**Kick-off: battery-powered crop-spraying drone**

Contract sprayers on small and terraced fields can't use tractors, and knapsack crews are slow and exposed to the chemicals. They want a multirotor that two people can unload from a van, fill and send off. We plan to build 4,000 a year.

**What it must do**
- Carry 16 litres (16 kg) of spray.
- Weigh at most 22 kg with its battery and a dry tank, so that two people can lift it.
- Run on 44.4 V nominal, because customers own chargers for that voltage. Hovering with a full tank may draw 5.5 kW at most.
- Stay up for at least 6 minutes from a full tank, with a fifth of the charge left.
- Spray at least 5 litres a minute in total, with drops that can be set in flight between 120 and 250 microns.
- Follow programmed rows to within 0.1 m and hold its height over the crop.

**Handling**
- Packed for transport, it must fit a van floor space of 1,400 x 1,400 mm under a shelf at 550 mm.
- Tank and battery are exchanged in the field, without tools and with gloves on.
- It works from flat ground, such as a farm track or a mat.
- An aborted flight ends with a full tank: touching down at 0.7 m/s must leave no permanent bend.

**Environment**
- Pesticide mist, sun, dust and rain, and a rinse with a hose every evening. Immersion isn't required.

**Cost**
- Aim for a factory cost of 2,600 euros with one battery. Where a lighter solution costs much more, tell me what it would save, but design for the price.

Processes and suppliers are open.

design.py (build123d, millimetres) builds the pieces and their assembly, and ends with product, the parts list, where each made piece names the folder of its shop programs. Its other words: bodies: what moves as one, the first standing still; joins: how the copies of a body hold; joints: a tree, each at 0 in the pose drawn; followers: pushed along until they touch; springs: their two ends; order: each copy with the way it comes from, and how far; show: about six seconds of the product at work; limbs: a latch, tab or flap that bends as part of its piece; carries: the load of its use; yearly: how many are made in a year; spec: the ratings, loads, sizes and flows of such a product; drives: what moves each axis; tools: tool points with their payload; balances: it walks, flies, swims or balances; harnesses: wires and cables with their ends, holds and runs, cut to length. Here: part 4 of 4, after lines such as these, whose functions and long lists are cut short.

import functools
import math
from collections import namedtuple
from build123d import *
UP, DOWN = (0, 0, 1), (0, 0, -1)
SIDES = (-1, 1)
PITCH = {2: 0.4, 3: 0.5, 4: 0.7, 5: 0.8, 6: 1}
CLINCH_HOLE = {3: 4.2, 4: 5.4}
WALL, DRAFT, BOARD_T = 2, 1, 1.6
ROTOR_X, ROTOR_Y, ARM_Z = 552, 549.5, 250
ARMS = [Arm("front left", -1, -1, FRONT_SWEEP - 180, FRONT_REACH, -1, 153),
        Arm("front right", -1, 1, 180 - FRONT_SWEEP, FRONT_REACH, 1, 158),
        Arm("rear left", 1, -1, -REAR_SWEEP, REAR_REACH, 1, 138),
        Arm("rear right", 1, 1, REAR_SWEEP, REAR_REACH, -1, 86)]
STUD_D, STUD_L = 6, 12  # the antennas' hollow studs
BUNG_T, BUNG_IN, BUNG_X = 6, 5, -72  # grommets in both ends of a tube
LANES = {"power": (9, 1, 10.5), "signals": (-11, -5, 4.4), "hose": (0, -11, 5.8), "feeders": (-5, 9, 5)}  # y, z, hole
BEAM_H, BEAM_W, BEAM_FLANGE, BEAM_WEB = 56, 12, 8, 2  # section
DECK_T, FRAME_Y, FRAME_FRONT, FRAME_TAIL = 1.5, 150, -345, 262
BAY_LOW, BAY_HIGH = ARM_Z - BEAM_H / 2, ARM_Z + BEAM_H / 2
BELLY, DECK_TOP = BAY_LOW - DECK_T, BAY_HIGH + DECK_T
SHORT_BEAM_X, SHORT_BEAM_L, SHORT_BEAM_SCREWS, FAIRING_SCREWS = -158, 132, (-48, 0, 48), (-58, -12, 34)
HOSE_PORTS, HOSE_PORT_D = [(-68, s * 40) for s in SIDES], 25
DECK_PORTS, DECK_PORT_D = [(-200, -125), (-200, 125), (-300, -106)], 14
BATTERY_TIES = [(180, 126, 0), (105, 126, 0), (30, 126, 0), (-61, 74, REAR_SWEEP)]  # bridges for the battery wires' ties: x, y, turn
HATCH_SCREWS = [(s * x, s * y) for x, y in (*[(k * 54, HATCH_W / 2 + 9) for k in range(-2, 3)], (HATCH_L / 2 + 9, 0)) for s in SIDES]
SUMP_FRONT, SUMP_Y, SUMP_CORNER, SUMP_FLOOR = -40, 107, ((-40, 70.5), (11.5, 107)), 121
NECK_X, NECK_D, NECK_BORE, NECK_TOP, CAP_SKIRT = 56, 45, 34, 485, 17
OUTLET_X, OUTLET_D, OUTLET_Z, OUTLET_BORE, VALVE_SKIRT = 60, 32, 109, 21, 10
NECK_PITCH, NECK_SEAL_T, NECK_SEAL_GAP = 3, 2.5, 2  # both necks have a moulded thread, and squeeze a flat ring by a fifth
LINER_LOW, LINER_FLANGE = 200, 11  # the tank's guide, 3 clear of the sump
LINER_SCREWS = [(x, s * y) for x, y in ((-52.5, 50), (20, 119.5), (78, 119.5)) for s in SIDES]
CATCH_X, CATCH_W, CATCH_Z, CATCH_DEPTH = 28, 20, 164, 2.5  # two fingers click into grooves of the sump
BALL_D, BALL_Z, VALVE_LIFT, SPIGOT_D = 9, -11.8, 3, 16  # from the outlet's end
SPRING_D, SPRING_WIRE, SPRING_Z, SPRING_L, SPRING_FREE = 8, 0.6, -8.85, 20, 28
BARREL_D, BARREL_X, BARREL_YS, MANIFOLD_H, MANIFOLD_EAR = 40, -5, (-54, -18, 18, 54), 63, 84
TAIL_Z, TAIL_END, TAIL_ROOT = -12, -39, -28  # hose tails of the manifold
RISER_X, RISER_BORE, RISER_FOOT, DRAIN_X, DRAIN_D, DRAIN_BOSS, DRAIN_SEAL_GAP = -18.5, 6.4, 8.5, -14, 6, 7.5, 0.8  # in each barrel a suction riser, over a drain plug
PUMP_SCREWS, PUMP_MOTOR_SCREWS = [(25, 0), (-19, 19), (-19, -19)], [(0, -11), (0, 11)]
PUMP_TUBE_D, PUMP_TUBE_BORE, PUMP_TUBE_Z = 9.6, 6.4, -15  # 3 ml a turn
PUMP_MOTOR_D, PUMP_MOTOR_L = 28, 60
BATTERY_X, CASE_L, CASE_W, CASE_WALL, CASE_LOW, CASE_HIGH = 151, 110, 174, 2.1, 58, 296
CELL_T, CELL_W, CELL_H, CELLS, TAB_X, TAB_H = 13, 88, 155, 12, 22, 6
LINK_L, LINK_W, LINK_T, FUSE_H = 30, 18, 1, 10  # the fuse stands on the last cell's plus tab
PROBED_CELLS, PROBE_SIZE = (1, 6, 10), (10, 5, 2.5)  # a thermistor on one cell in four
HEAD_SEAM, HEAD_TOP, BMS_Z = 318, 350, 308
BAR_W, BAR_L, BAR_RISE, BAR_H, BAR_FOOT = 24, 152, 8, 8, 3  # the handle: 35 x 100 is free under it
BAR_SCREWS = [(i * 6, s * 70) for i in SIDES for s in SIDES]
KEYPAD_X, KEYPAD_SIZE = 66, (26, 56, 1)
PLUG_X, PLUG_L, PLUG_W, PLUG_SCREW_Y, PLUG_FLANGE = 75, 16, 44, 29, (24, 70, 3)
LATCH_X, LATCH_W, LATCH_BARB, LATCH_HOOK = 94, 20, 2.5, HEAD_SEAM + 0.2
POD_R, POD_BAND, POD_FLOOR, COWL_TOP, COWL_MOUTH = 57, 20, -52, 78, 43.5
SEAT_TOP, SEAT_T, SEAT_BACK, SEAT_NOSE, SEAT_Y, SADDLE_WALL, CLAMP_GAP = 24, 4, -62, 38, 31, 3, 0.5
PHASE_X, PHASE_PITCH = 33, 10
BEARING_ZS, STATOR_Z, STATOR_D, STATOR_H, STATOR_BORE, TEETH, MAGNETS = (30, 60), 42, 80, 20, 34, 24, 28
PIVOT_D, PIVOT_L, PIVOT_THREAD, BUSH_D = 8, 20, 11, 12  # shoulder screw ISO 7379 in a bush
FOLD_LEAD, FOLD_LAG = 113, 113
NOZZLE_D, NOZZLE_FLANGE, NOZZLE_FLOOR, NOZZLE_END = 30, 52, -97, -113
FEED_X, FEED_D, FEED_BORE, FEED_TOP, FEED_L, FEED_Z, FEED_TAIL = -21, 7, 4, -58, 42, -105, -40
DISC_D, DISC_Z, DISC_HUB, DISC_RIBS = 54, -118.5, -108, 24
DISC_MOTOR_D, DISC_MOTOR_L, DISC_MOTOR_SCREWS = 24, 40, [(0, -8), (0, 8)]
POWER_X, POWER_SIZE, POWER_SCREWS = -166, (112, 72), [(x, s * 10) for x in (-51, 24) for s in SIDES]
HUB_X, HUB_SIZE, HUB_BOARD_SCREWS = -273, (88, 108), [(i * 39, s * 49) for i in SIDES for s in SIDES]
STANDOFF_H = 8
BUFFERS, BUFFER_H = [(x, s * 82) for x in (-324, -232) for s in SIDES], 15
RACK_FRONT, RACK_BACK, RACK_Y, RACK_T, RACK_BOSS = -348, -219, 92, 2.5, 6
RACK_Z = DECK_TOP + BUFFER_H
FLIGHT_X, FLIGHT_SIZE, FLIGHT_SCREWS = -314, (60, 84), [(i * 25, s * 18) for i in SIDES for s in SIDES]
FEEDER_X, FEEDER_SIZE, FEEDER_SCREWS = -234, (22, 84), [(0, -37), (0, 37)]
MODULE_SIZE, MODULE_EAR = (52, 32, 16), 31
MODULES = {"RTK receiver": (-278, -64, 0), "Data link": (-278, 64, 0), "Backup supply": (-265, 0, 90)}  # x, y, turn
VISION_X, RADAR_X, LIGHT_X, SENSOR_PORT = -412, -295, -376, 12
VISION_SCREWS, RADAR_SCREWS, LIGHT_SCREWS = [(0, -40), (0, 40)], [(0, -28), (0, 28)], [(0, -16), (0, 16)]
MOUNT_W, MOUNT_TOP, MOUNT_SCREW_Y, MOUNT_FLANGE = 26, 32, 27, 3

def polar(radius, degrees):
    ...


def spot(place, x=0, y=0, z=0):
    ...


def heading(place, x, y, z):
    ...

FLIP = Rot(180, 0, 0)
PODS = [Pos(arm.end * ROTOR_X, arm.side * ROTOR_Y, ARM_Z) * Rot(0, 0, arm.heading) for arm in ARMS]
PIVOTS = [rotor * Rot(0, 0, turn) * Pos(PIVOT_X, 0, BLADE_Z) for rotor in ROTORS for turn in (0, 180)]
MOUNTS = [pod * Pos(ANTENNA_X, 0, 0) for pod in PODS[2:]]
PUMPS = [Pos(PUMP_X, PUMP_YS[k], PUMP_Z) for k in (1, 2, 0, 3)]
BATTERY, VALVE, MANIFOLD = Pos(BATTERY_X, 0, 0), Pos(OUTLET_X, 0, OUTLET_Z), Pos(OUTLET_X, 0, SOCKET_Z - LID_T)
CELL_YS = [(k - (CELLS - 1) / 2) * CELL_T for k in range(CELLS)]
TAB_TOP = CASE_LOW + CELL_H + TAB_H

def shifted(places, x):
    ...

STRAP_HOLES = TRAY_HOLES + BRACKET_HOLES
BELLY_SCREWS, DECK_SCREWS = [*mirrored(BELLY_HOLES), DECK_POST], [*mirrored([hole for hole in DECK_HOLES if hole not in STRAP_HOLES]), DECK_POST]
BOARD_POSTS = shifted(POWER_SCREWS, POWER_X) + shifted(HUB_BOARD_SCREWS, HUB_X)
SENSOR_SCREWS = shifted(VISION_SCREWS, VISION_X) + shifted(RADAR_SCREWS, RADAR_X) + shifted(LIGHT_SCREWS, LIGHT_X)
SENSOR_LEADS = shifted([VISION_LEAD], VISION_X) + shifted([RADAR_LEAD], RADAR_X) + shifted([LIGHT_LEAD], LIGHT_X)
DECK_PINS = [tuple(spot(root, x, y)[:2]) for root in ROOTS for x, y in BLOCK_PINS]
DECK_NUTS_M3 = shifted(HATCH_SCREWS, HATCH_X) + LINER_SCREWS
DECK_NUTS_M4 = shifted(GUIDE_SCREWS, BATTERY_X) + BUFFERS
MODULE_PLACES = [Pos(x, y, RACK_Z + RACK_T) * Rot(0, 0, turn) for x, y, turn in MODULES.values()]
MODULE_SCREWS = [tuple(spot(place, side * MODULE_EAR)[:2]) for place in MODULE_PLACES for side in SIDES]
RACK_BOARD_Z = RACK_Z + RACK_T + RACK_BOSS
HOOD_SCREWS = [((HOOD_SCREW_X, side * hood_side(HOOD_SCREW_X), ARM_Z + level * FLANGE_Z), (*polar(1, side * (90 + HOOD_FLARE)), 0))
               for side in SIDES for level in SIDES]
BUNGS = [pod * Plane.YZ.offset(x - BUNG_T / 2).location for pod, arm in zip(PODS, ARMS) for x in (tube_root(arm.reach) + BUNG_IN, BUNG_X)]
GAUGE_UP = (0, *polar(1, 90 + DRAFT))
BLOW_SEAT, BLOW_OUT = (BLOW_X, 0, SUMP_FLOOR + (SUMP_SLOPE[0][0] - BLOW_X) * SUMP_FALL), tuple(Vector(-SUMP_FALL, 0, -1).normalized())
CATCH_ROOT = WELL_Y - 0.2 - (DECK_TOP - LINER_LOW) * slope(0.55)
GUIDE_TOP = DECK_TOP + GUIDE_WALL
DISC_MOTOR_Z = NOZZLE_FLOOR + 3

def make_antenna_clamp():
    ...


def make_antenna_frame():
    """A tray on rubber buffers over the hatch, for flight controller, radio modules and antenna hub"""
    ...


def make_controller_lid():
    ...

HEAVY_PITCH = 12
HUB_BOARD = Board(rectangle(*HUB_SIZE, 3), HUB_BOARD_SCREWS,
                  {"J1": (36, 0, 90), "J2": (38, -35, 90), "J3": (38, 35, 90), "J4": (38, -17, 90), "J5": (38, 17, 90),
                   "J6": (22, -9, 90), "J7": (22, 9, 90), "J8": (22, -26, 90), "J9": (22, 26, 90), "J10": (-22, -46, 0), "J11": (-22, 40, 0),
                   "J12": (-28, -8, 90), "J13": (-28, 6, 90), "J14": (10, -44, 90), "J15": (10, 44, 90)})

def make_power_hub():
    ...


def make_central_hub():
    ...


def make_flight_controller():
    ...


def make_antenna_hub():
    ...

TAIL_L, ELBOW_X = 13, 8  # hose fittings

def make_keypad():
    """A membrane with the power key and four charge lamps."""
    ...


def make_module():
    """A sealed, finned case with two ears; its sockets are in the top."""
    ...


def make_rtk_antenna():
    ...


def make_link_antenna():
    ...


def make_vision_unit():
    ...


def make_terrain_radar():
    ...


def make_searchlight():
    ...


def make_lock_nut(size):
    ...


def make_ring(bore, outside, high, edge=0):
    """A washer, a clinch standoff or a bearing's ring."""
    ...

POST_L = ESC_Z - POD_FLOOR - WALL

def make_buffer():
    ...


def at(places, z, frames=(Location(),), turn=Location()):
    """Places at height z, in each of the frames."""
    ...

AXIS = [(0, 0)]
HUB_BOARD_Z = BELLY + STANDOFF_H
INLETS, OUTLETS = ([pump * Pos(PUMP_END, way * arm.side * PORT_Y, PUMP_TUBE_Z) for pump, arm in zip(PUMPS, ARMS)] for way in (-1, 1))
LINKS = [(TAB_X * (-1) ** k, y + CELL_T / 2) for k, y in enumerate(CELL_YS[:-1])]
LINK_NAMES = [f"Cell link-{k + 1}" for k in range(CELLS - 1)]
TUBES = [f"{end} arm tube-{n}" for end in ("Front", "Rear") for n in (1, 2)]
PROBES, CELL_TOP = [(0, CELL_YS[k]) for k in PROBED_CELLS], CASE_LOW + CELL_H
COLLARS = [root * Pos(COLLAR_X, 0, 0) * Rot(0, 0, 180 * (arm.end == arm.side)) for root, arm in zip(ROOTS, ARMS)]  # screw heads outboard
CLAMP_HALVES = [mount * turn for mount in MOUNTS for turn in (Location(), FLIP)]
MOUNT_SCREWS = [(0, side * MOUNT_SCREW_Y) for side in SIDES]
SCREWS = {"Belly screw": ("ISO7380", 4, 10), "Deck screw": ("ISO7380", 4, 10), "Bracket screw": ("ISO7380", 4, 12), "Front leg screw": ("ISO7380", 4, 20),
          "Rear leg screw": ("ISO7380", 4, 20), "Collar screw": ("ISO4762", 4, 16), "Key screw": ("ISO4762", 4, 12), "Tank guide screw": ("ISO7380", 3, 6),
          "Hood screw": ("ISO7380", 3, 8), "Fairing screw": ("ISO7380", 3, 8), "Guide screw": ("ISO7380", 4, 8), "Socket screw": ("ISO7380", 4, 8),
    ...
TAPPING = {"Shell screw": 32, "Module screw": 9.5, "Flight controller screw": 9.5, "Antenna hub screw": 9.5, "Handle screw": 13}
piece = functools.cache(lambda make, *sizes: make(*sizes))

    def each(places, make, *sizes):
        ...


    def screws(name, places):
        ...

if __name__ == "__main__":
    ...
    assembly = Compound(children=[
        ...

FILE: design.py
        *screws("Handle screw", at(BAR_SCREWS, HEAD_TOP + BAR_FOOT, [BATTERY])),  # Handle screw
        BATTERY * Pos(KEYPAD_X, 0, HEAD_TOP) * make_keypad(),  # Battery keypad-1

        *each(at(BOARD_POSTS, BELLY), make_ring, 3, CLINCH_HOLE[3], STANDOFF_H),  # Board standoff
        Pos(POWER_X, 0, HUB_BOARD_Z) * make_power_hub(),  # Power hub-1
        Pos(HUB_X, 0, HUB_BOARD_Z) * make_central_hub(),  # Central hub-1
        *screws("Hub board screw", at(BOARD_POSTS, HUB_BOARD_Z + BOARD_T)),  # Hub board screw
        *each(at(BUFFERS, DECK_TOP), make_buffer),  # Rubber buffer
        Pos(0, 0, RACK_Z) * make_antenna_frame(),  # Antenna frame-1
        *screws("Buffer screw", at(BUFFERS, RACK_Z + RACK_T)),  # Buffer screw
        Pos(FLIGHT_X, 0, RACK_BOARD_Z) * make_flight_controller(),  # Flight controller-1
        Pos(FLIGHT_X, 0, RACK_BOARD_Z + BOARD_T) * make_controller_lid(),  # Controller lid-1
        *screws("Flight controller screw", at(shifted(FLIGHT_SCREWS, FLIGHT_X), RACK_BOARD_Z + BOARD_T + WALL)),  # Flight controller screw
        Pos(FEEDER_X, 0, RACK_BOARD_Z) * make_antenna_hub(),  # Antenna hub-1
        *screws("Antenna hub screw", at(shifted(FEEDER_SCREWS, FEEDER_X), RACK_BOARD_Z + BOARD_T)),  # Antenna hub screw
        MODULE_PLACES[0] * piece(make_module),  # RTK receiver-1
        MODULE_PLACES[1] * piece(make_module),  # Data link-1
        MODULE_PLACES[2] * piece(make_module),  # Backup supply-1
        *screws("Module screw", at(MODULE_SCREWS, RACK_Z + RACK_T + WALL)),  # Module screw
        Pos(VISION_X, 0, BELLY) * make_vision_unit(),  # Vision unit-1
        Pos(RADAR_X, 0, BELLY) * make_terrain_radar(),  # Terrain radar-1
        Pos(LIGHT_X, 0, BELLY) * make_searchlight(),  # Searchlight-1
        *screws("Sensor screw", at(SENSOR_SCREWS, BAY_LOW)),  # Sensor screw
        *each(CLAMP_HALVES, make_antenna_clamp),  # Antenna clamp
        *screws("Antenna screw", at(MOUNT_SCREWS, CLAMP_GAP + MOUNT_FLANGE, MOUNTS)),  # Antenna screw
        *each(at(MOUNT_SCREWS, -CLAMP_GAP - MOUNT_FLANGE, MOUNTS, FLIP), make_lock_nut, 3),  # Antenna nut
        *each(at(AXIS, MOUNT_TOP, MOUNTS), make_rtk_antenna),  # RTK antenna
        *each(at(AXIS, -MOUNT_TOP, MOUNTS, FLIP), make_link_antenna),  # Link antenna
    ])


# ---------------------------------------------------------------- Wires and hoses
# Rails: 44.4 V, 124 A (355 A for seconds) from the battery through its socket to the power hub;
#        from there 31 A (89 A for seconds) through a 60 A fuse to each speed controller;
#        32 V, 2.5 A for the pumps and 12 V, 3.5 A for logic, sensors and lamps, from the power hub's fused converters to the central hub.
# Rotors: the speed controller in each pod gives 42 A and limits by its shunt at 84 A; throttle and CAN reach it by the arm's signal cable.
# Atomisers: 44.4 V, 1.5 A through a fuse of their own on the speed controller. Spray lights: its 12 V. The central hub works both.
# Pumps: their own drivers, each on a fused lead from the central hub with speed command and tacho.
# Radar, vision unit and battery: CAN leads to the central hub. Searchlight and tail light: switched there.
# The battery has a fuse in its plus lead; its key wakes the board, which cuts the minus lead on current, the cells' heat or a cell's voltage.
# The aircraft has no stop button: disarming or the remote control's guarded stop switch stops all drives,
#        and the battery's key or pulling the battery isolates them.

VOLTS, MOTOR_AMPS, PHASE_AMPS, DISC_AMPS = 44.4, 31, 42, 1.5
RAILS, CAN = ("+32V", "GND", "+12V"), ("GND", "CANH", "CANL")
ARM_SIGNALS, DISC_SIGNALS, PUMP_SIGNALS = (*CAN, "THROTTLE", "DISC", "LIGHT"), ("DISC_FEED", "GND", "DISC"), ("FEED", "GND", "PUMP", "TACHO")
FLIGHT_SIGNALS, FEEDER_SIGNALS = ("FLIGHT_12V", *CAN, *[f"THROTTLE{n}" for n in range(1, 5)]), ("+3V3", "GND", "LEFT", "RIGHT")
KEYPAD_SIGNALS, PROBE_SIGNALS = ("+3V3", "GND", "KEY", *[f"GAUGE{n}" for n in range(1, 5)]), ("TS1", "GND", "TS2", "VC5X", "TS3", "VC10X")
COLOURS = ("red", "black", "yellow", "green", "white", "blue", "orange", "violet")
FREE_LENGTHS = {
    **{f"{side} battery loom": [140, small, 76, 76, 115, 120, 115, 130] for side, small in (("Left", 160), ("Right", 170))},
    **{name.format(n): lengths for numbers, rows in (
        ((1, 2), {"Arm {} power": [61, 480, 78], "Arm {} signals": [98, 480, 100], "Arm {} hose": [320, 480, 79], "Pump {} lead": [125, 140],
                  "RTK feeder {}": [574], "Link feeder {}": [584]}),
        ((3, 4), {"Arm {} power": [79, 710, 78], "Arm {} signals": [200, 710, 110], "Arm {} hose": [225, 710, 79], "Pump {} lead": [120, 160]}),
        ((1, 2, 3, 4), {"Pump {} suction": [88], "Motor {} phases": [23], "Atomiser {} lead": [130]})) for n in numbers for name, lengths in rows.items()},
    "Hub supply": [47], "Vision unit lead": [140], "Terrain radar lead": [60], "Searchlight lead": [100], "Flight lead": [205], "RTK receiver lead": [50],
    "Data link lead": [50], "Backup supply lead": [70], "Antenna hub lead": [135], "Radio jumper 1": [60], "Radio jumper 2": [75], "Radio jumper 3": [70],
    "Cell heat": [160, 140, 145], "Keypad lead": [105], "Cell taps 1": [155, 142, 132, 128, 130, 136], "Cell taps 2": [140, 132, 127, 132, 140], "Cell plus": [80], "Cell minus": [90],
}


def numbered(signals, n):
    """The central hub's names for the nets of one arm or pump."""
    return [net if net in (*CAN, "LIGHT") else f"{net}{n}" for net in signals]


def harness(name, after, ends, runs, cover=None, **content):
    """Each run is its start, the points that it is led through, and its end."""
    ways = [[start, length, *rest] for (start, *rest), length in zip(runs, FREE_LENGTHS.get(name, [0] * len(runs)))]
    return {"name": name, "after": after, "ends": ends, "runs": [{"via": way, "cover": cover} if cover else way for way in ways], **content}


def plug(board, ref, **more):
    return {"board": board, "ref": ref, "keyed": "marked with its socket's number", **more}


def terminal(copy, by, place, out, **more):
    return {"on": copy, "by": by, "at": list(place), "out": list(out), **more}


def strands(nets, amps, a="a", b="b"):
    """Fine wires from pin to pin; the first two carry the supply."""
    return [[net, f"{a}.{k + 1}", f"{b}.{k + 1}", f"AWG24 PTFE {'black' if net == 'GND' else COLOURS[k + (nets[0] == 'GND')]}", amps if k < 2 else 0.02] for k, net in enumerate(nets)]


def lead(name, after, a, b, points, nets, amps):
    return harness(name, after, {"a": a, "b": b}, [["a", *points, "b"]], "twisted", wires=strands(nets, amps))


def cable(kind, d, **more):
    return [{"kind": kind, "d": d, "from": "a", "to": "b", **more}]


def line(name, after, a, b, points, kind, d):
    return harness(name, after, {"a": a, "b": b}, [["a", *points, "b"]], cables=cable(kind, d))


def over(board, x, ref, z):
    """A point at height z over a socket of the board whose middle lies at x."""
    return [x + board.sockets[ref][0], board.sockets[ref][1], z]


def through_arm(k, lane, a, b, bay, pod, **content):
    """A line from the bay to the pod. It is drawn through the open tube on the bench, gripped by the slit grommets, and plugged once the arm is clamped."""
    holds = {hold: {"by": f"Tube grommet-{j + 1}", "after": f"Tube grommet-{j + 1}", "at": spot(BUNGS[j], *LANES[lane][:2], BUNG_T / 2), "along": heading(PODS[k], 1, 0, 0)}
             for j, hold in enumerate(("root", "tip"), 2 * k)}
    return harness(f"Arm {k + 1} {lane}", TUBES[k], {"a": a | {"after": f"Collar screw-{k + 1}"}, "b": b},
                   [["a", *bay, "root"], ["root", "tip"], ["tip", *pod, "b"]], holds=holds, **content)


def taped(x, y):
    """A thin lead, taped along the lower deck."""
    return {"by": "tape", "on": "Lower deck-1", "at": [x, y, BAY_LOW + 1.4], "along": [1, 0, 0]}


HOSE, COAX = ("PU hose 6x4", 6), ("coax RG178", 1.8)


def arm_lines(k):
    n, pod, s, front = k + 1, PODS[k], ARMS[k].side, k < 2
    esc, track = f"Speed controller-{n}", s * (40 if front else 52)
    cores = [[f"{a}>{b}" if a != b else a, str(j + 1), str(j + 1), COLOURS[j + 1], 0.05] for j, (a, b) in enumerate(zip(numbered(ARM_SIGNALS, n), ARM_SIGNALS))]
    x, y = HOSE_PORTS[0][0], s * (HOSE_PORTS[1][1] + (-4 if front else 4))
    return [
        through_arm(k, "power", plug("Power hub-1", f"J{2 + n}"), {"board": esc, "ref": "J1", "out": DOWN, "after": esc}, [], [spot(pod, -30, 11, -6)],
                    wires=[[f"ARM{n}>VBAT", "a.2", "b.1", "AWG10 silicone red", MOTOR_AMPS], ["GND", "a.1", "b.2", "AWG10 silicone black", MOTOR_AMPS]]),
        through_arm(k, "signals", plug("Central hub-1", f"J{1 + n}"), plug(esc, "J3", after=f"Saddle screw-{4 * n}"),
                    [[-226, s * 50, 259], [-220, s * 68, 258]] if front else [[-217, s * 22, 257], [-150, s * 56, 257]], [spot(pod, -24, -5, -9), spot(pod, -10, -12, -26)],
                    cables=cable("6x0.14 cable", 4.5, cores=cores)),
        through_arm(k, "hose", terminal(f"Outlet elbow-{n}", "fitting", spot(OUTLETS[k], ELBOW_X, 0, TAIL_L), UP),
                    terminal(f"Atomiser housing-{n}", "fitting", spot(pod, FEED_X, 0, FEED_TAIL), UP),
                    [[x + 3, y, 205], [x + 3, y, 224], *([[-90, s * 38, 262], [-190, s * 50, 250]] if front else [[-88, s * 50, 246], [-110, s * 70, 244]])],
                    [spot(pod, -38, 0, -2)], cables=cable(*HOSE)),
        line(f"Pump {n} suction", "Bracket screw-1", terminal("Manifold-1", "fitting", spot(MANIFOLD, TAIL_END, s * BARREL_YS[2 if front else 3], TAIL_Z), (-1, 0, 0)),
             terminal(f"Inlet fitting-{n}", "fitting", spot(INLETS[k], TAIL_L), (1, 0, 0)), [], *HOSE),
        harness(f"Pump {n} lead", "Bracket screw-1", {"a": plug("Central hub-1", f"J{5 + n}"),
                "b": terminal(f"Pump motor-{n}", "lead", spot(PUMPS[k], PUMP_MOTOR_D / 2 - 0.3, 0, 48), (1, 0, 0), row=UP)},
                [["a", over(HUB_BOARD, HUB_X + 12, f"J{5 + n}", 250), [-224, track - s * 2, 234], "t"], ["t", [x - 16, y, 231], [x - 5, y, 222], [x - 5, y, 210], "b"]],
                "twisted", holds={"t": taped(POWER_X, track)}, wires=strands(numbered(PUMP_SIGNALS, n), 0.63)),
        harness(f"Motor {n} phases", f"Controller screw-{2 * n}", {"a": {"board": esc, "ref": "J2", "out": UP},
                "b": terminal(f"Stator-{n}", "lead", spot(pod, PHASE_X, 0, STATOR_Z - 4), DOWN, row=heading(pod, 0, -1, 0), pitch=PHASE_PITCH)}, [["a", "b"]],
                wires=[[net, f"a.{j + 1}", f"b.{j + 1}", f"AWG10 silicone {COLOURS[j]}", PHASE_AMPS] for j, net in enumerate("UVW")]),
        lead(f"Atomiser {n} lead", f"Bumper-{n}", plug(esc, "J4"), terminal(f"Disc motor-{n}", "lead", spot(pod, 0, 0, DISC_MOTOR_Z + DISC_MOTOR_L), UP, row=heading(pod, 1, 0, 0)),
             [spot(pod, 22, -18, -22), spot(pod, 16, 6, -22), spot(pod, 0, 0, POD_FLOOR + 8)], DISC_SIGNALS, DISC_AMPS)]


def battery_lines(s):
    """One of two heavy pairs from the socket round tank and battery; the left carries the battery's data, the right the tail light's lead."""
    x, high = BATTERY_X + PLUG_X, BAY_LOW + 6.5
    small = terminal("Battery socket-1", "solder", (x, -PLUG_W / 2, 272), (0, -1, 0), row=[1, 0, 0], pitch=2.5) if s < 0 else \
        terminal("Tail light-1", "lead", (FRAME_TAIL - 16, 7.3, ARM_Z), (0, 1, 0), row=UP)
    ends = {"socket": terminal("Battery socket-1", "solder", (x, s * PLUG_W / 2, 255), (0, s, 0), row=UP, pitch=HEAVY_PITCH),
            "hub": {"board": "Power hub-1", "ref": "J1" if s < 0 else "J2", "out": UP}, "a": plug("Central hub-1", "J14" if s < 0 else "J15"), "b": small}
    holds = {f"t{j}": {"tie": "Lower deck-1", "at": [u, s * v, high], "along": [*polar(-1, s * turn), 0]} for j, (u, v, turn) in enumerate(BATTERY_TIES, 1)}
    runs = [["socket", [x, s * 92, 236], "t1"], ["b", [x + 12, s * 95, 250], "t1"], ["t1", "t2"], ["t2", "t3"], ["t3", [2, s * 121, high], "t4"],
            ["t4", [-92, s * 58, 232], [-112, s * 48, 250], [-118, s * 28, 252], "hub"], ["t4", [-110, s * 62, 226], "tape"], ["tape", [-240, s * 64, 228], [-256, s * 52, 250], "a"]]
    wires = [[net, f"socket.{j}", f"hub.{j}", f"AWG8 silicone {COLOURS[j - 1]}", 2 * MOTOR_AMPS] for j, net in ((1, "VBAT"), (2, "GND"))]
    return harness(f"{'Left' if s < 0 else 'Right'} battery loom", "Socket screw-1", ends, runs, holds=holds | {"tape": taped(POWER_X, s * 64)},
                   wires=wires + strands(CAN if s < 0 else ("LAMP_12V", "TAIL"), 0.1))


def feeders(j):
    k, s = 2 + j, SIDES[j]
    (x, y), (u, v, _) = DECK_PORTS[j], LANES["feeders"]
    return [line(f"{kind} feeder {j + 1}", f"{kind} antenna-{j + 1}", terminal(f"{kind} antenna-{j + 1}", "lead", spot(MOUNTS[j], 0, 0, way * (MOUNT_TOP - STUD_L)), (0, 0, -way)),
                 plug("Antenna hub-1", f"J{first + j}", exit=[0, s, 0], after="Antenna hub screw-1"),
                 [*[spot(BUNGS[2 * k], u + way, v, along) for along in (255, 130, 12, -8)], [-135, s * 92, 262 + 2 * way], [x + 22, y - s * 8, 263 + 2 * way], [x - 1.5 * way, y, 282],
                  [x - 16, y - s * 14, 308], [FEEDER_X - 5 * way, s * 72, 310]], *COAX) for kind, way, first in (("RTK", 1, 2), ("Link", -1, 4))]


def module_socket(k, by, x, row=(0, 1, 0), **more):
    place = MODULE_PLACES[k]
    return terminal(f"{list(MODULES)[k]}-1", by, spot(place, x, 0, MODULE_SIZE[2]), UP, row=heading(place, *row), keyed="marked with its socket's name", **more)


def cell_lines():
    taps = []
    for first, ref in ((0, "J4"), (1, "J5")):
        links = range(first, CELLS - 1, 2)
        ends = {f"c{k + 1}": terminal(LINK_NAMES[k], "solder", spot(BATTERY, *LINKS[k], TAB_TOP + LINK_T), UP) for k in links}
        taps.append(harness(f"Cell taps {first + 1}", "Cell link-1", {"a": plug("Battery board-1", ref), **ends}, [["a", end] for end in ends],
                            wires=[[f"CELL{k + 1}", f"a.{j}", f"c{k + 1}.1", "AWG24 PTFE white", 0.05] for j, k in enumerate(links, 1)]))
    poles = [harness(f"Cell {pole}", "Pack fuse-1", {"a": {"board": "Battery board-1", "ref": ref, "out": DOWN, "after": "Battery board-1"},
                     "b": terminal(copy, "weld", spot(BATTERY, -TAB_X, CELL_YS[k], z), UP, row=[1, 0, 0], pitch=HEAVY_PITCH)}, [["a", "b"]],
                     wires=[[net, f"a.{j}", f"b.{j}", f"AWG8 silicone {colour}", 2 * MOTOR_AMPS] for j in (1, 2)])
             for pole, ref, copy, k, z, net, colour in (("plus", "J1", "Pack fuse-1", -1, TAB_TOP + FUSE_H, "VBAT", "red"), ("minus", "J2", "Cell-1", 0, TAB_TOP, "GND", "black"))]
    probes = {f"p{n}": terminal(f"Cell thermistor-{n}", "lead", spot(BATTERY, *place, CELL_TOP + PROBE_SIZE[2]), UP, row=[1, 0, 0]) for n, place in enumerate(PROBES, 1)}
    heat = harness("Cell heat", "Cell thermistor-1", {"a": plug("Battery board-1", "J8"), **probes}, [["a", end] for end in probes],
                   wires=[[net, f"a.{j + 1}", f"p{j // 2 + 1}.{j % 2 + 1}", "AWG26 PTFE blue", 0.01] for j, net in enumerate(PROBE_SIGNALS)])
    keys = lead("Keypad lead", "Battery board screw-1", plug("Battery board-1", "J7"), terminal("Battery keypad-1", "lead", spot(BATTERY, KEYPAD_X, 0, HEAD_TOP), DOWN, row=[0, 1, 0]),
                [spot(BATTERY, 68, 26, 336), spot(BATTERY, 76, 10, 324)], KEYPAD_SIGNALS, 0.02)
    return [*taps, *poles, heat, keys]


HARNESSES = [
    *map(battery_lines, SIDES),
    harness("Hub supply", "Hub board screw-1", {"a": plug("Power hub-1", "J7"), "b": plug("Central hub-1", "J1")}, [["a", [-221, 0, 260], "b"]],
            wires=[[net, f"a.{j}", f"b.{j}", f"AWG18 silicone {colour}", amps] for j, (net, colour, amps) in enumerate(zip(RAILS, ("orange", "black", "red"), (2.5, 6, 3.5)), 1)]),
    *[lead(f"{name} lead", "Hub board screw-1", plug("Central hub-1", ref), terminal(f"{name}-1", "lead", (*place, BELLY + 4), UP, row=[0, 1, 0]), points, nets, amps)
      for place, (name, ref, points, nets, amps) in zip(SENSOR_LEADS, (
          ("Vision unit", "J12", [[-330, -3, ARM_Z], [-355, -3, ARM_Z], [-398, -15, 244]], ("VISION_12V", *CAN), 1.6),
          ("Terrain radar", "J11", [[-298, 54, 252]], ("RADAR_12V", *CAN), 0.42),
          ("Searchlight", "J13", [[-330, 3, ARM_Z], [-360, 3, ARM_Z]], ("LAMP_12V", "SEARCH"), 0.5)))],
    *[one for k in range(4) for one in arm_lines(k)], *feeders(0), *feeders(1),
    lead("Flight lead", "Deck screw-1", plug("Central hub-1", "J10", fitted_in_place=True), plug("Flight controller-1", "J1"),
         [[-296, -62, 254], [-300, -92, 256], [*DECK_PORTS[2], 274], [*DECK_PORTS[2], 296], [-312, -84, 322], [-320, -52, 328]], FLIGHT_SIGNALS, 0.9),
    *[lead(f"{name} lead", "Module screw-1", plug("Flight controller-1", f"J{2 + k}"), module_socket(k, f"JST PH {len(nets)}", x), [point], nets, amps)
      for k, (name, (x, point, nets, amps)) in enumerate(zip(MODULES, ((-18, [-297, -50, 330], ("+12V", "GND", "RTK_TX", "RTK_RX"), 0.25),
                                                                      (-18, [-297, 50, 330], ("+12V", "GND", "LINK_TX", "LINK_RX"), 0.42),
                                                                      (18, [-288, 22, 332], ("+12V", "GND"), 0.9))))],
    lead("Antenna hub lead", "Module screw-1", plug("Flight controller-1", "J5"), plug("Antenna hub-1", "J1"), [[-316, 20, 328], [-290, 2, 328], [-244, 0, 328]], FEEDER_SIGNALS, 0.05),
    *[line(f"Radio jumper {j + 1}", "Module screw-1", plug("Antenna hub-1", f"J{6 + j}", exit=[-1, 0, 0]),
           module_socket(k, "U.FL", x, row=(1, 0, 0), exit=[0, 1 - 2 * k, 0]),
           [], "coax 1.13", 1.13) for j, (k, x) in enumerate(((0, 22), (0, 14), (1, 18)))],
    *cell_lines(),
]


# ---------------------------------------------------------------- Product

def copies(name, count=1, group=0):
    """The names of the count copies that belong to one arm, pump or side."""
    return [f"{name}-{group * count + k + 1}" for k in range(count)]


def made(material, finish, *names, **more):
    return {name: {"folder": name.lower().replace(" ", "_"), "material": material, "finish": finish, **more} for name in names}


def bought(what, material, finish, grams, **more):
    return {"bought": what, "material": material, "finish": finish, "grams": grams, **more}


def thread(male, d, places, z0, z1, pitch=None):
    return [{"male": male, "d": d, "pitch": pitch or PITCH[d], "from": [x, y, z0], "to": [x, y, z1]} for x, y in places]


RED, BLACK, ANODISED = "#d3101f plastic", "#17181b plastic", "#222428 anodised aluminium"
MOTOR = "frameless outrunner motor 8020, 100 KV, 44.4 V, 1200 W, 24 slots, 28 poles"
DISC_MOTOR = "waterproof brushless motor 2440 with driver and shaft seal, 44.4 V, 55 W, 16000 rpm"
PUMP_MOTOR = "brushless planetary gear motor 28 mm with driver and speed signal, 32 V, 20 W, 14:1, 500 rpm"
PIECES = {
    **made("aluminium 6061-T6", ANODISED, "Lower deck", "Upper deck", "Root block", "Arm sleeve", "Clamp collar", "Front arm tube", "Rear arm tube",
           "Skid rod", "Motor base", "Motor bell", "Clamp plate", "Frame strap"),
    **made("aluminium 6061-T6", "aluminium", "Clamp spacer", "Bearing spacer"),
    **made("aluminium 6063-T6", ANODISED, "Long beam", "Short beam", "Front beam", "Tail beam"),
    **made("aluminium 6063-T6", "#3d4146 anodised aluminium", "Battery case"),
    **made("aluminium 6061-T6", "#2c2e36 anodised aluminium", "Front left leg", "Front right leg", "Rear left leg", "Rear right leg"),
    **made("aluminium 5052-H32", "#2c2e36 anodised aluminium", "Pump tray", "Socket bracket", "Pump shroud"),
    **made("aluminium A380", "#17181b paint", "Battery head"),
    **made("aluminium A380", "aluminium", "Motor seat", "Seat cap"),
    **made("stainless steel 303", "stainless steel", "Motor shaft"),
    **made("phosphor bronze", "bronze", "Blade bush"),
    **made("stainless steel 304", "stainless steel", "Valve spring"),
    **made("copper", "copper", "Cell link"),
    **made("ASA", RED, "Hood", "Pod top", "Pod bottom"),
    **made("ASA", BLACK, "Left fairing", "Right fairing", "Hatch cover", "Controller lid", "Tank guide"),
    **made("PC-ABS V0", BLACK, "Battery base"),
    **made("PC-ABS V0", "#4a5058 plastic", "Battery lid"),
    **made("PA6-GF30", BLACK, "Clockwise blade", "Anticlockwise blade", "Antenna clamp", "Antenna frame", "Battery guide", "Pump housing", "Pump cover", "Roller carrier",
           "Battery handle"),
    **made("acetal (POM)", BLACK, "Atomiser housing", "Atomiser foot", "Atomiser disc"),
    **made("acetal (POM)", "white plastic", "Pump roller"),
    **made("PC", "#f0dcdc plastic", "Lens"),
    **made("TPU", BLACK, "Bumper"),
    **made("PP", "#3a3b38 plastic", "Manifold", "Manifold lid"),
    **made("HDPE", "#eceeec plastic", "Tank", threads=thread(True, NECK_D, [(NECK_X, 0)], NECK_TOP, NECK_TOP - CAP_SKIRT - 1, NECK_PITCH)
           + thread(True, OUTLET_D, [(OUTLET_X, 0)], OUTLET_Z, OUTLET_Z + VALVE_SKIRT + 1, NECK_PITCH)),
    **made("PP", "#dfe2e4 plastic", "Tank cap", threads=thread(False, NECK_D, AXIS, -CAP_SKIRT, NECK_SEAL_GAP, NECK_PITCH)),
    **made("PP", BLACK, "Valve body", threads=thread(False, OUTLET_D, AXIS, VALVE_SKIRT, -NECK_SEAL_GAP, NECK_PITCH)),
    **made("rubber FKM", "black rubber", "Valve seal", "Cap seal"),
    **made("rubber EPDM", "black rubber", "Foot", "Tube grommet", "Case gasket", "Lid gasket", "Plug gasket"),
    **made("foam", "black rubber", "Hatch gasket", "Cell face pad", "Cell edge pad"),
    **made("silicone", "grey rubber", "Heat pad", "Switch heat pad"),
    **made("silicone", "#e4e2d8 plastic", "Feed tube", tube=FEED_D),
    **made("FR4", "green plastic", "Speed controller", "Power hub", "Central hub", "Flight controller", "Antenna hub", "Battery board"),
    **{name: {"bought": f"{standard} M{size}x{length}", "finish": "stainless steel"} for name, (standard, size, length) in SCREWS.items()},
    **{name: {"bought": f"TAPPING 2.9x{length}", "finish": "stainless steel"} for name, length in TAPPING.items()},
    **{name: {"bought": what} for name, what in {
        "Deck nut M3": "CLINCH M3", "Deck nut M4": "CLINCH M4", "Tray nut": "CLINCH M3", "Bracket nut": "CLINCH M4", "Board standoff": "STANDOFF M3x8",
        "Bearing outer ring": "BEARING 6901", "Bearing inner ring": "BEARING 6901", "Friction washer": "NYLON M8", "Blade nut": "ISO7040 M6",
        "Antenna nut": "ISO10511 M3", "Disc nut": "DIN1587 M3", "Roller pin": "ISO2338 4x18", "Motor seal": "ORING 20x1.5",
        "Socket nut": "CLINCH M4", "Shroud nut": "CLINCH M3", "Hatch screw": "ISO10642 M3x8", "Blade nut washer": "ISO7089 M6",
        "Socket seal": "ORING 15.5x2"}.items()},  # the O-rings are FKM, which their names leave out
    "Valve ball": bought("stainless steel 316 valve ball, 9 mm", "stainless steel 316", "stainless steel", 3),
    "Blade bolt": bought("shoulder screw ISO7379 8 x 20, M6, 12.9, zinc flake", "alloy steel", "blackened steel", 15,
                         threads=thread(True, 6, AXIS, -PIVOT_L, -PIVOT_L - PIVOT_THREAD)),
    "Deck pin": bought("slotted spring pin ISO8752 5 x 10, stainless", "stainless steel", "stainless steel", 0.9),
    "Sleeve pin": bought("slotted spring pin ISO8752 5 x 6, stainless", "stainless steel", "stainless steel", 0.5),
    "Drain plug": bought("collared PP screw plug M6 x 10", "PP", BLACK, 0.5, threads=thread(True, DRAIN_D, AXIS, 0, -10)),
    "Drain seal": bought("FKM sealing ring 6 x 10 x 1", "rubber FKM", "black rubber", 0.1),
    "Blow plug": bought("HDPE spin-weld plug for a 10 mm hole", "HDPE", "#eceeec plastic", 0.4),
    "Cell thermistor": bought("sealed NTC thermistor 10k with lead", "epoxy", BLACK, 0.3),
    "Battery keypad": bought("sealed self-adhesive membrane keypad with lead, one key and four LEDs, 3.3 V, 0.05 W", "PET", BLACK, 3),
    "Retainer washer": bought("large washer ISO7093 M5, 15 x 1", "stainless steel", "stainless steel", 1.2),
    "Pod post": bought("male-female hexagon standoff M3 x 65 + 8, aluminium", "aluminium", "aluminium", 4.6,
                       threads=thread(True, 3, AXIS, 0, 8) + thread(False, 3, AXIS, -POST_L, 9 - POST_L)),
    "Deck post": bought("female-female hexagon standoff M4 x 56, aluminium", "aluminium", "aluminium", 7.6,
                        threads=thread(False, 4, AXIS, 0, 12) + thread(False, 4, AXIS, BEAM_H, BEAM_H - 12)),
    "Hose grommet": bought("rubber grommet for a 25 mm hole, 25 x 21, 1.5 mm panel", "rubber", "black rubber", 2.2, flexible=True),
    "Deck grommet": bought("rubber grommet for a 14 mm hole, 14 x 10, 1.5 mm panel", "rubber", "black rubber", 1.2, flexible=True),
    "Beam grommet": bought("rubber grommet for a 20 mm hole, 20 x 15, 2 mm panel", "rubber", "black rubber", 2, flexible=True),
    "Gauge grommet": bought("FKM grommet for a 20 mm hole, 20 x 15, 2 mm panel", "rubber FKM", "black rubber", 3, flexible=True),
    "Tank pad": bought("self-adhesive rubber pad 16 x 5", "rubber", "black rubber", 1.2),
    **{name: bought("rubber buffer mount 15 x 15 M4, stud and tapped hole", "steel and rubber", "black rubber", 7,
                    threads=thread(True, 4, AXIS, 0, -6) + thread(False, 4, AXIS, BUFFER_H, BUFFER_H - 6.5)) for name in ("Rubber buffer", "Socket buffer")},
    "Stator": bought(MOTOR, "electrical steel and copper", "copper", 400),
    "Magnet ring": bought(MOTOR, "steel", "blackened steel", 165),
    "Disc motor": bought(DISC_MOTOR, "stainless steel", "stainless steel", 72, threads=thread(False, 2, DISC_MOTOR_SCREWS, DISC_MOTOR_Z, DISC_MOTOR_Z + 4)),
    "Disc motor shaft": bought(DISC_MOTOR, "stainless steel", "stainless steel", 5, threads=thread(True, 3, AXIS, DISC_Z + 0.3, DISC_Z - 3)),
    "Pump motor": bought(PUMP_MOTOR, "steel", "blackened steel", 160, threads=thread(False, 3, PUMP_MOTOR_SCREWS, 0, 6)),
    "Pump motor shaft": bought(PUMP_MOTOR, "stainless steel", "stainless steel", 12),
    "Pump tube": bought("peristaltic pump tube 6.4 x 9.6", "silicone", "#e6d9b0 plastic", 5, tube=PUMP_TUBE_D),
    "Inlet fitting": bought("barbed reducer, 6.4 to 4 mm hose", "PP", BLACK, 0.5),
    "Outlet elbow": bought("barbed reducing elbow, 6.4 to 4 mm hose", "PP", BLACK, 0.7),
    "Feed elbow": bought("barbed stem elbow for 4 mm hose", "acetal (POM)", BLACK, 0.6),
    "Strainer": bought("slotted thimble strainer 17 x 14", "PP", "blue plastic", 1),
    "Level gauge": bought("wireless float level gauge with tank vent, 315 long, push-in bung", "PP", BLACK, 30),
    "Cell": bought("lithium polymer pouch cell 1388155, 3.7 V, 18 Ah, 15 C, 25 C for 10 s", "aluminium foil pouch", "aluminium", 365),
    "Pack fuse": bought("weld-on time-lag battery fuse, 250 A, 58 V", "copper", "copper", 9),
    "Battery plug": bought("blind-mate battery connector, sunk female, flanged, 60 V, 250 A, 400 A for 10 s, with anti-spark and CAN contacts", "PBT and plated copper", "#e0a820 plastic", 42),
    "Battery socket": bought("blind-mate battery connector, male, 60 V, 250 A, 400 A for 10 s, with anti-spark and CAN contacts", "PBT and plated copper", BLACK, 90),
    "RTK receiver": bought("sealed dual-antenna RTK receiver module, 12 V, 3 W", "aluminium", "#50555c paint", 60),
    "Data link": bought("sealed 2.4/5.8 GHz and 4G data link module, 12 V, 5 W", "aluminium", "#50555c paint", 60),
    "Backup supply": bought("sealed supercapacitor backup module, 12 V", "aluminium", "#50555c paint", 50),
    "RTK antenna": bought("helical RTK antenna with lead, M6 stud", "ASA", BLACK, 45, threads=thread(True, STUD_D, AXIS, 0, -STUD_L)),
    "Link antenna": bought("2.4/5.8 GHz and 4G antenna with lead, M6 stud", "ASA", BLACK, 20, threads=thread(True, STUD_D, AXIS, 0, -STUD_L)),
    "Vision unit": bought("sealed stereo vision unit, 12 V, 19 W", "aluminium", "black paint", 230, threads=thread(False, 3, VISION_SCREWS, 0, -8)),
    "Terrain radar": bought("sealed terrain radar with optical flow camera, 12 V, 5 W", "aluminium", "black paint", 220, threads=thread(False, 3, RADAR_SCREWS, 0, -8)),
    "Searchlight": bought("LED searchlight on a stirrup, 12 V, 6 W", "aluminium", "aluminium", 55, threads=thread(False, 3, LIGHT_SCREWS, 0, -8)),
    "Tail light": bought("sealed LED status lamp for a 16 mm hole, 12 V, 1 W", "PC", "#f0dcdc plastic", 10),
}

BLADES = [*copies("Clockwise blade", 2), *copies("Anticlockwise blade", 4), *copies("Clockwise blade", 2, 1)]
CELL_PADS = copies("Cell face pad", 2) + copies("Cell edge pad", 2)
LEGS = ["Front left leg-1", "Rear left leg-1", "Front right leg-1", "Rear right leg-1"]
BODIES = {
    "frame": ["Lower deck-1"],
    "tank": ["Tank-1", "Tank cap-1", "Gauge grommet-1", "Level gauge-1", "Valve body-1", "Valve seal-1", "Valve spring-1", "Strainer-1", "Cap seal-1", "Blow plug-1"],
    "valve ball": ["Valve ball-1"],
    "battery": ["Battery case-1", "Battery base-1", "Battery head-1", "Battery lid-1", "Battery board-1", "Battery plug-1", *copies("Cell", CELLS),
                *LINK_NAMES, *CELL_PADS, *copies("Battery base screw", 4), *copies("Battery lid screw", 4), *copies("Battery board screw", 4),
                "Pack fuse-1", *copies("Cell thermistor", 3), *copies("Case gasket", 2), "Lid gasket-1", "Plug gasket-1", *copies("Plug screw", 2), "Switch heat pad-1",
                *copies("Battery nose screw", 2), "Battery handle-1", *copies("Handle screw", 4), "Battery keypad-1"],
}
CATCHES = {"left tank catch": -1, "right tank catch": 1}
JOINTS = [
    {"name": "tank", "type": "slide", "on": "frame", "moves": "tank", "at": spot(VALVE), "axis": UP, "range": [0, 200], "comes_out": True},
    {"name": "tank valve", "type": "slide", "on": "tank", "moves": "valve ball", "at": spot(VALVE, z=BALL_Z), "axis": UP, "range": [-VALVE_LIFT, 0]},
    {"name": "battery", "type": "slide", "on": "frame", "moves": "battery", "at": spot(BATTERY, z=CASE_HIGH), "axis": UP, "range": [0, 280], "comes_out": True, "after": {"latch": 5},
     "holds_by": "hand"},  # a hand lifts it; seated, it rests on the guide's rim under the latch
]

JOINS = [
    *[[nut, sheet, "press"] for name, count, sheet in (("Deck nut M3", len(DECK_NUTS_M3), "Upper deck-1"), ("Deck nut M4", len(DECK_NUTS_M4), "Upper deck-1"),
      ("Board standoff", len(BOARD_POSTS), "Lower deck-1"), ("Tray nut", 12, "Pump tray-1"), ("Bracket nut", 2, "Socket bracket-1"),
      ("Shroud nut", 4, "Pump tray-1"), ("Socket nut", 2, "Lower deck-1")) for nut in copies(name, count)],
    *[[pad, f"Frame strap-{k % 2 + 1}", "glue"] for k, pad in enumerate(copies("Tank pad", 4))],
    *[[probe, f"Cell-{k + 1}", "glue"] for probe, k in zip(copies("Cell thermistor", 3), PROBED_CELLS)],
    ["Pack fuse-1", f"Cell-{CELLS}", "weld"], ["Switch heat pad-1", "Battery head-1", "glue"], ["Battery keypad-1", "Battery lid-1", "glue"],
    *[[f"Foot-{k + 1}", other, "press"] for k, leg in enumerate(LEGS) for other in (leg, f"Skid rod-{k // 2 + 1}")],
    *[[cell, "Battery base-1", "glue"] for cell in copies("Cell", CELLS)],
    *[[link, f"Cell-{k + step}", "weld"] for k, link in enumerate(LINK_NAMES, 1) for step in (0, 1)],  # ultrasonic, on the tabs
    *[[pad, f"Cell-{k}", "glue"] for pad, k in zip(CELL_PADS, (1, CELLS, CELLS // 2, CELLS // 2))],
    ["Battery plug-1", "Battery board-1", "solder"], ["Manifold lid-1", "Manifold-1", "weld"], ["Tail light-1", "Tail beam-1", "glue"],
    ["Level gauge-1", "Gauge grommet-1", "press"], ["Strainer-1", "Valve body-1", "weld"], ["Blow plug-1", "Tank-1", "weld"],
]
DRIVES = []
for k, (arm, pod) in enumerate(zip(ARMS, PODS)):
    n, rotor, disc, pump = k + 1, f"{arm.name} rotor", f"{arm.name} atomiser", f"{arm.name} pump"
    BODIES[rotor] = [name for kind, count in (("Motor bell", 1), ("Motor shaft", 1), ("Magnet ring", 1), ("Bearing inner ring", 2), ("Retainer washer", 1),
                     ("Retainer screw", 1), ("Clamp plate", 2), ("Clamp spacer", 1), ("Propeller screw", 4), ("Friction washer", 4), ("Blade bolt", 2),
                     ("Blade nut washer", 2), ("Blade nut", 2), ("Bearing spacer", 1)) for name in copies(kind, count, k)]
    BODIES[disc] = [f"Disc motor shaft-{n}", f"Atomiser disc-{n}", f"Disc nut-{n}"]
    BODIES[pump] = [f"Pump motor shaft-{n}", *copies("Roller carrier", 2, k), *copies("Roller pin", 3, k), *copies("Pump roller", 3, k)]
    for name, centre in ((rotor, spot(pod, z=STATOR_Z)), (disc, spot(pod, z=DISC_MOTOR_Z)), (pump, spot(PUMPS[k]))):
        JOINTS.append({"name": name, "type": "hinge", "on": "frame", "moves": name, "at": centre, "axis": UP})
    for j in (2 * k, 2 * k + 1):
        name = f"{arm.name} blade {j % 2 + 1}"
        BODIES[name] = [BLADES[j], f"Blade bush-{j + 1}"]
        JOINS.append([f"Blade bush-{j + 1}", BLADES[j], "press"])
        JOINTS.append({"name": name, "type": "hinge", "on": rotor, "moves": name, "at": spot(PIVOTS[j]), "axis": [0, 0, arm.hand], "range": [-FOLD_LAG, FOLD_LEAD],
                       "holds_by": [f"Friction washer-{2 * j + 2}", BLADES[j]]})
    DRIVES += [{"joint": rotor, "by": [f"Stator-{n}", f"Magnet ring-{n}"], "rated": 4, "peak": 8, "speed": 4000 * 6},  # 93 N at 2800 rpm, 191 N at 4000
               {"joint": disc, "by": [f"Disc motor-{n}", f"Disc motor shaft-{n}"], "rated": 0.032, "peak": 0.06, "speed": 16000 * 6},  # 1.5 litres a minute take 0.031
               {"joint": pump, "by": [f"Pump motor-{n}", f"Pump motor shaft-{n}"], "rated": 0.3, "peak": 0.8, "speed": 500 * 6}]
    JOINS += [[f"{a}-{n}", f"{b}-{n}", how] for a, b, how in (
        ("Arm sleeve", "Root block", "glue"), ("Heat pad", "Motor seat", "glue"), ("Stator", "Motor base", "glue"), ("Magnet ring", "Motor bell", "glue"), ("Motor shaft", "Motor bell", "press"),
        ("Atomiser foot", "Atomiser housing", "weld"), ("Feed elbow", "Atomiser foot", "weld"), ("Feed tube", "Feed elbow", "press"),
        ("Feed tube", "Atomiser housing", "press"), ("Inlet fitting", "Pump tube", "press"), ("Outlet elbow", "Pump tube", "press"))]
    JOINS += [[grommet, TUBES[k], "press"] for grommet in copies("Tube grommet", 2, k)]
    JOINS += [[pin, f"Root block-{n}", "press"] for pin in copies("Sleeve pin", 2, k) + copies("Deck pin", 2, k) + copies("Deck pin", 2, 4 + k)]
    JOINS += [[lens, f"Pod top-{n}", "glue"] for lens in copies("Lens", 2, k)]
    JOINS += [[ring_, f"{seat}-{n}", "press"] for kind, seat in (("Bearing outer ring", "Motor base"), ("Bearing inner ring", "Motor shaft")) for ring_ in copies(kind, 2, k)]
    JOINS += [[half, other, "press"] for half in copies("Roller carrier", 2, k) for other in (f"Pump motor shaft-{n}", *copies("Roller pin", 3, k))]


def put(names, way=None, travel=40):
    names = [names] if isinstance(names, str) else names
    return {"put": names, **({"from": list(way), "travel": travel} if way else {})}


def built(name, steps, way, travel):
    """A group that is built aside, and then put in."""
    return [{"group": name, "steps": steps}, put(f"@{name}", way, travel)]


def pump_steps(k):
    n = k + 1
    upper, lower = copies("Roller carrier", 2, k)
    return [put([f"Pump motor-{n}", f"Pump motor shaft-{n}"]), put(f"Pump housing-{n}", DOWN), put(copies("Pump motor screw", 2, k), DOWN),
            *built(f"pump tube {n}", [put(f"Pump tube-{n}"), put([f"Inlet fitting-{n}", f"Outlet elbow-{n}"], (1, 0, 0))], DOWN, 40),
            *built(f"pump rotor {n}", [put(upper), put(copies("Roller pin", 3, k), DOWN), put(copies("Pump roller", 3, k), DOWN), put(lower, DOWN)], DOWN, 40)]


def motor_steps(k):
    n = k + 1
    lower, upper = [put([f"Bearing outer ring-{j}", f"Bearing inner ring-{j}"], way) for j, way in ((2 * n - 1, DOWN), (2 * n, UP))]
    return [put(f"Motor base-{n}"), lower, put(f"Bearing spacer-{n}", UP), upper, put(f"Stator-{n}", UP),
            *built(f"bell {n}", [put(f"Motor bell-{n}"), put(f"Motor shaft-{n}", UP, 70), put(f"Magnet ring-{n}", DOWN, 50)], UP, 50),
            put(f"Retainer washer-{n}", DOWN), put(f"Retainer screw-{n}", DOWN)]


def antenna_steps(j):
    upper, lower = copies("Antenna clamp", 2, j)
    return [put(upper, UP), put(lower, DOWN), put(copies("Antenna screw", 2, j), UP), put(copies("Antenna nut", 2, j), DOWN),
            put(f"RTK antenna-{j + 1}", UP), put(f"Link antenna-{j + 1}", DOWN)]


def arm_steps(k):
    """The tube is wired while it is open, and the controller is soldered to its wires before it is screwed to the seat."""
    n = k + 1
    seat = [put(f"Motor seat-{n}"), *built(f"motor {n}", motor_steps(k), UP, 30), put(copies("Motor screw", 4, k), DOWN), put(f"Heat pad-{n}", DOWN)]
    drive = [put(f"Speed controller-{n}"), *built(f"seat {n}", seat, UP, 30), put(copies("Controller screw", 2, k), DOWN), put(copies("Pod post", 2, k), DOWN)]
    return [put(TUBES[k]), *(antenna_steps(k - 2) if k >= 2 else []),
            *[put(name, heading(PODS[k], way, 0, 0), 60) for name, way in zip(copies("Tube grommet", 2, k), SIDES)],
            *built(f"drive {n}", drive, UP, 90), put(f"Seat cap-{n}", DOWN, 70), put(copies("Saddle screw", 4, k), DOWN, 70)]


def root_steps(k):
    return [put(f"Root block-{k + 1}"), put(f"Arm sleeve-{k + 1}", heading(PODS[k], 1, 0, 0), 60),
            *[put(pin, heading(PODS[k], 0, side, 0), 20) for pin, side in zip(copies("Sleeve pin", 2, k), SIDES)]]


def atomiser_steps(k):
    n = k + 1
    return [put(f"Atomiser housing-{n}"), put(f"Motor seal-{n}", UP, 70), put([f"Disc motor-{n}", f"Disc motor shaft-{n}"], UP, 90),
            put(copies("Disc motor screw", 2, k), DOWN), put(f"Feed tube-{n}", DOWN, 70),
            *built(f"atomiser foot {n}", [put(f"Atomiser foot-{n}"), put(f"Feed elbow-{n}", heading(PODS[k], -1, 0, 0))], DOWN, 40),
            put(f"Atomiser disc-{n}", DOWN), put(f"Disc nut-{n}", DOWN)]


def pod_steps(k):
    """Hose and lead are joined while the lower shell, with its atomiser, hangs under the open pod."""
    n = k + 1
    *body, disc, nut = atomiser_steps(k)
    bowl = [put(f"Pod bottom-{n}"), *built(f"atomiser {n}", body, DOWN, 30), put(copies("Atomiser screw", 2, k), DOWN, 90), disc, nut]
    return [put(f"Pod top-{n}", UP, 110), put([*copies("Lens", 2, k), f"Bumper-{n}"], DOWN, 80), *built(f"bowl {n}", bowl, DOWN, 70), put(copies("Shell screw", 4, k), DOWN, 70)]


def propeller_steps(k):
    washers, (lower, upper) = copies("Friction washer", 4, k), copies("Clamp plate", 2, k)
    blades = [step for j in (2 * k, 2 * k + 1) for step in built(f"blade {j + 1}", [put(BLADES[j]), put(f"Blade bush-{j + 1}", DOWN)], UP, 40)]
    return [put(lower), put([f"Clamp spacer-{k + 1}", *washers[::2]], UP), *blades, put(washers[1::2], UP), put(upper, UP),
            put(copies("Blade bolt", 2, k), UP), put(copies("Blade nut washer", 2, k), DOWN), put(copies("Blade nut", 2, k), DOWN)]


def battery_steps():
    head = [put("Battery head-1"), put("Plug gasket-1", DOWN), put("Battery plug-1", DOWN), put(copies("Plug screw", 2), DOWN), put("Switch heat pad-1", UP)]
    lid = [put("Battery lid-1"), put(["Battery handle-1", "Battery keypad-1"], UP), put(copies("Handle screw", 4), UP)]
    return [put("Battery base-1"), put("Case gasket-1", UP), *[put(cell, UP, 220) for cell in copies("Cell", CELLS)], put(LINK_NAMES, UP), put("Pack fuse-1", UP),
            put(copies("Cell thermistor", 3), UP), *[put(pad, way) for pad, way in zip(CELL_PADS, ((0, -1, 0), (0, 1, 0), (-1, 0, 0), (1, 0, 0)))],
            put("Battery case-1", UP, 230), put(copies("Battery base screw", 4), DOWN), put("Case gasket-2", UP), *built("battery top", head, UP, 40),
            put("Battery board-1", UP, 50), put(copies("Battery board screw", 4), UP), put("Lid gasket-1", UP), *built("battery cover", lid, UP, 50),
            put(copies("Battery lid screw", 4) + copies("Battery nose screw", 2), UP, 70)]


def skid_steps(k):
    return [put(f"Skid rod-{k + 1}"), *[put(name, (way, 0, 0), 60) for j, way in ((2 * k, -1), (2 * k + 1, 1)) for name in (f"Foot-{j + 1}", LEGS[j])]]


def fourfold(steps):
    return [step for k in range(4) for step in steps(k)]


ORDER = [
    put("Lower deck-1"), put(copies("Board standoff", len(BOARD_POSTS)) + copies("Socket nut", 2), DOWN), put(copies("Hose grommet", 2), UP),
    put(["Vision unit-1", "Terrain radar-1"], DOWN), put("Searchlight-1", DOWN), put(copies("Sensor screw", len(SENSOR_SCREWS)), UP),
    *fourfold(lambda k: built(f"root {k + 1}", root_steps(k), UP, 40)),
    put([*copies("Long beam", 2), *copies("Short beam", 2), "Front beam-1", "Deck post-1"], UP, 70), put("Tail beam-1", UP, 70),
    put(copies("Deck pin", len(DECK_PINS)), DOWN), put(copies("Belly screw", len(BELLY_SCREWS)), DOWN), put("Beam grommet-1", (-1, 0, 0)), put("Tail light-1", (1, 0, 0)),
    put(["Power hub-1", "Central hub-1"], UP, 70), put(copies("Hub board screw", len(BOARD_POSTS)), UP, 70),
    put(copies("Socket buffer", 2), UP), put("Battery socket-1", UP, 70), put(copies("Socket screw", 2), UP, 70),
    *built("pump bank", [put("Pump tray-1"), put(copies("Tray nut", 12), UP), *[put(copies("Shroud nut", 2, k), (0, -side, 0), 10) for k, side in enumerate(SIDES)],
                         *fourfold(lambda k: built(f"pump {k + 1}", pump_steps(k), DOWN, 100)),
                         put(copies("Pump cover", 4), DOWN), put(copies("Pump screw", 12), DOWN)], DOWN, 90),
    *built("tank socket", [put("Socket bracket-1"), put(copies("Bracket nut", 2), UP),
                           *built("manifold", [put("Manifold-1"), put("Manifold lid-1", UP), put("Socket seal-1", UP),
                                               put(copies("Drain seal", 4), DOWN), put(copies("Drain plug", 4), DOWN)], DOWN, 30),
                           put(copies("Manifold screw", 2), DOWN, 90)], DOWN, 120),
    put(copies("Bracket screw", 8), DOWN), put("Pump shroud-1", (-1, 0, 0), 60), *[put(copies("Shroud screw", 2, k), (0, side, 0), 20) for k, side in enumerate(SIDES)],
    *built("upper deck", [put("Upper deck-1"), put(copies("Deck nut M3", len(DECK_NUTS_M3)) + copies("Deck nut M4", len(DECK_NUTS_M4)), DOWN),
                          put(copies("Deck grommet", len(DECK_PORTS)), UP)], UP, 40),
    put(copies("Deck pin", len(DECK_PINS), 1), UP), put(copies("Deck screw", len(DECK_SCREWS)), UP), put(copies("Frame strap", 2), UP), put(copies("Strap screw", 2 * len(STRAP_HOLES)), UP),
    put("Battery guide-1", UP, 100), put(copies("Guide screw", 4), UP), put("Tank guide-1", UP, 130), put(copies("Tank guide screw", len(LINER_SCREWS)) + copies("Tank pad", 4), UP),
    *[step for k, side in enumerate(SIDES) for step in (*built(f"skid {k + 1}", skid_steps(k), (0, side, 0), 70),
                                                        put(copies("Front leg screw", 4, k), DOWN), put(copies("Rear leg screw", 4, k), (0, side, 0)))],
    *fourfold(lambda k: [put(f"Clamp collar-{k + 1}", heading(PODS[k], 1, 0, 0)), *built(f"arm {k + 1}", arm_steps(k), heading(PODS[k], 1, 0, 0), 170),
                         *[put(f"{screw}-{k + 1}", heading(COLLARS[k], 0, -1, 0), 25) for screw in ("Key screw", "Collar screw")]]),
    *fourfold(pod_steps),
    put("Hatch gasket-1", UP), put("Hatch cover-1", UP), put(copies("Hatch screw", len(HATCH_SCREWS)), UP),
    put(copies("Rubber buffer", 4), UP), put("Antenna frame-1", UP), put(copies("Buffer screw", 4), UP),
    put(["Flight controller-1", "Antenna hub-1", *[f"{name}-1" for name in MODULES]], UP), put("Controller lid-1", UP),
    put(copies("Flight controller screw", 4) + copies("Antenna hub screw", 2) + copies("Module screw", 6), UP),
    put("Hood-1", (-1, 0, 0), 260),
    *[put(copies("Hood screw", 2, k), HOOD_SCREWS[2 * k][1], 20) for k in (0, 1)],
    *[put(names, (0, side, 0), 25) for k, (side, cover) in enumerate(zip(SIDES, ("Left fairing-1", "Right fairing-1"))) for names in (cover, copies("Fairing screw", len(FAIRING_SCREWS), k))],
    *fourfold(lambda k: [*built(f"propeller {k + 1}", propeller_steps(k), UP, 40), put(copies("Propeller screw", 4, k), UP)]),  # while no battery is in
    *built("battery pack", battery_steps(), UP, 300),
    *built("full tank", [put("Tank-1"), *built("valve", [put("Valve body-1"), put("Valve ball-1", UP), put("Valve spring-1", UP), put("Strainer-1", UP),
                                                        put("Valve seal-1", UP)], DOWN, 30),
                         put("Blow plug-1", BLOW_OUT), put("Gauge grommet-1", GAUGE_UP), put("Level gauge-1", GAUGE_UP, 330), put("Cap seal-1", UP), put("Tank cap-1", UP)], UP, 320),
]


def running(rotor_turns, spray_turns):
    """Every drive, turned its own way."""
    return {f"{arm.name} {drive}": 360 * turns for arm in ARMS
            for drive, turns in (("rotor", arm.hand * rotor_turns), ("atomiser", -4 * spray_turns), ("pump", -arm.side * spray_turns))}


def folded(angle):
    return {f"{arm.name} blade {j}": way * angle for arm in ARMS for j, way in ((1, 1), (2, -1))}


product = {
    "name": "Crop-spraying quadcopter, 16 litres",
    "yearly": 4000,
    "pieces": PIECES,
    "bodies": BODIES,
    "joins": JOINS,
    "joints": JOINTS,
    "drives": DRIVES,
    "followers": [{"joint": "tank valve", "between": ["Valve ball-1", "Manifold lid-1"], "toward": -1},
                  *[{"joint": name, "between": [name, "Tank-1"], "toward": -1} for name in CATCHES]],
    "springs": [{"copy": "Valve spring-1", "from": ["valve ball", spot(VALVE, z=SPRING_Z)], "to": ["tank", spot(VALVE, z=SPRING_Z + SPRING_L)]}],
    "limbs": [{"name": "latch", "of": "Battery guide-1", "box": [[LATCH_X - 4, -LATCH_W, GUIDE_TOP + 0.5], [LATCH_X + 4, LATCH_W, HEAD_TOP]],
               "at": [BATTERY_X + LATCH_X + 1, 0, GUIDE_TOP], "axis": [0, 1, 0], "range": [0, 5]},
              *[{"name": name, "of": "Tank guide-1", "box": [[CATCH_X - CATCH_W, side * SUMP_Y - 8, CATCH_Z - 2], [CATCH_X + CATCH_W, side * SUMP_Y + 8, LINER_LOW - 0.5]],
                 "at": [CATCH_X, side * (CATCH_ROOT - WALL / 2), LINER_LOW], "axis": [side, 0, 0], "range": [0, 5]} for name, side in CATCHES.items()]],
    "tools": [{"on": "Tank-1", "at": [-35, 0, 325], "payload_kg": 16}],
    "carries": [{"on": ["Tank-1"], "newtons": 157}],
    "balances": True,
    "harnesses": HARNESSES,
    "order": ORDER,
    "show": [{"move": {"tank": 160, **folded(80)}, "seconds": 1.2}, {"move": {"tank": 0, **folded(0)}, "seconds": 1.2},
             {"move": running(1, 0), "seconds": 1}, {"move": running(7, 3), "seconds": 3.5, "steady": True}],
    "spec": {"grams": 22000,
             "size": [None, None, 505], "volts": 44.4, "watts": 5500,
             "flows": [{"of": "water", "bar": 0.04, "in": spot(VALVE, z=30), "out": spot(VALVE, x=2.4, z=-19), "open": {"tank valve": 0},
                        "shut": {"tank": 100, "tank valve": -VALVE_LIFT}},
                       {"of": "water", "bar": 0.6, "in": spot(PODS[0], x=FEED_X, z=FEED_TAIL - 1), "out": spot(PODS[0], x=2 - NOZZLE_D / 2, z=FEED_Z), "bore": 2}]},
}
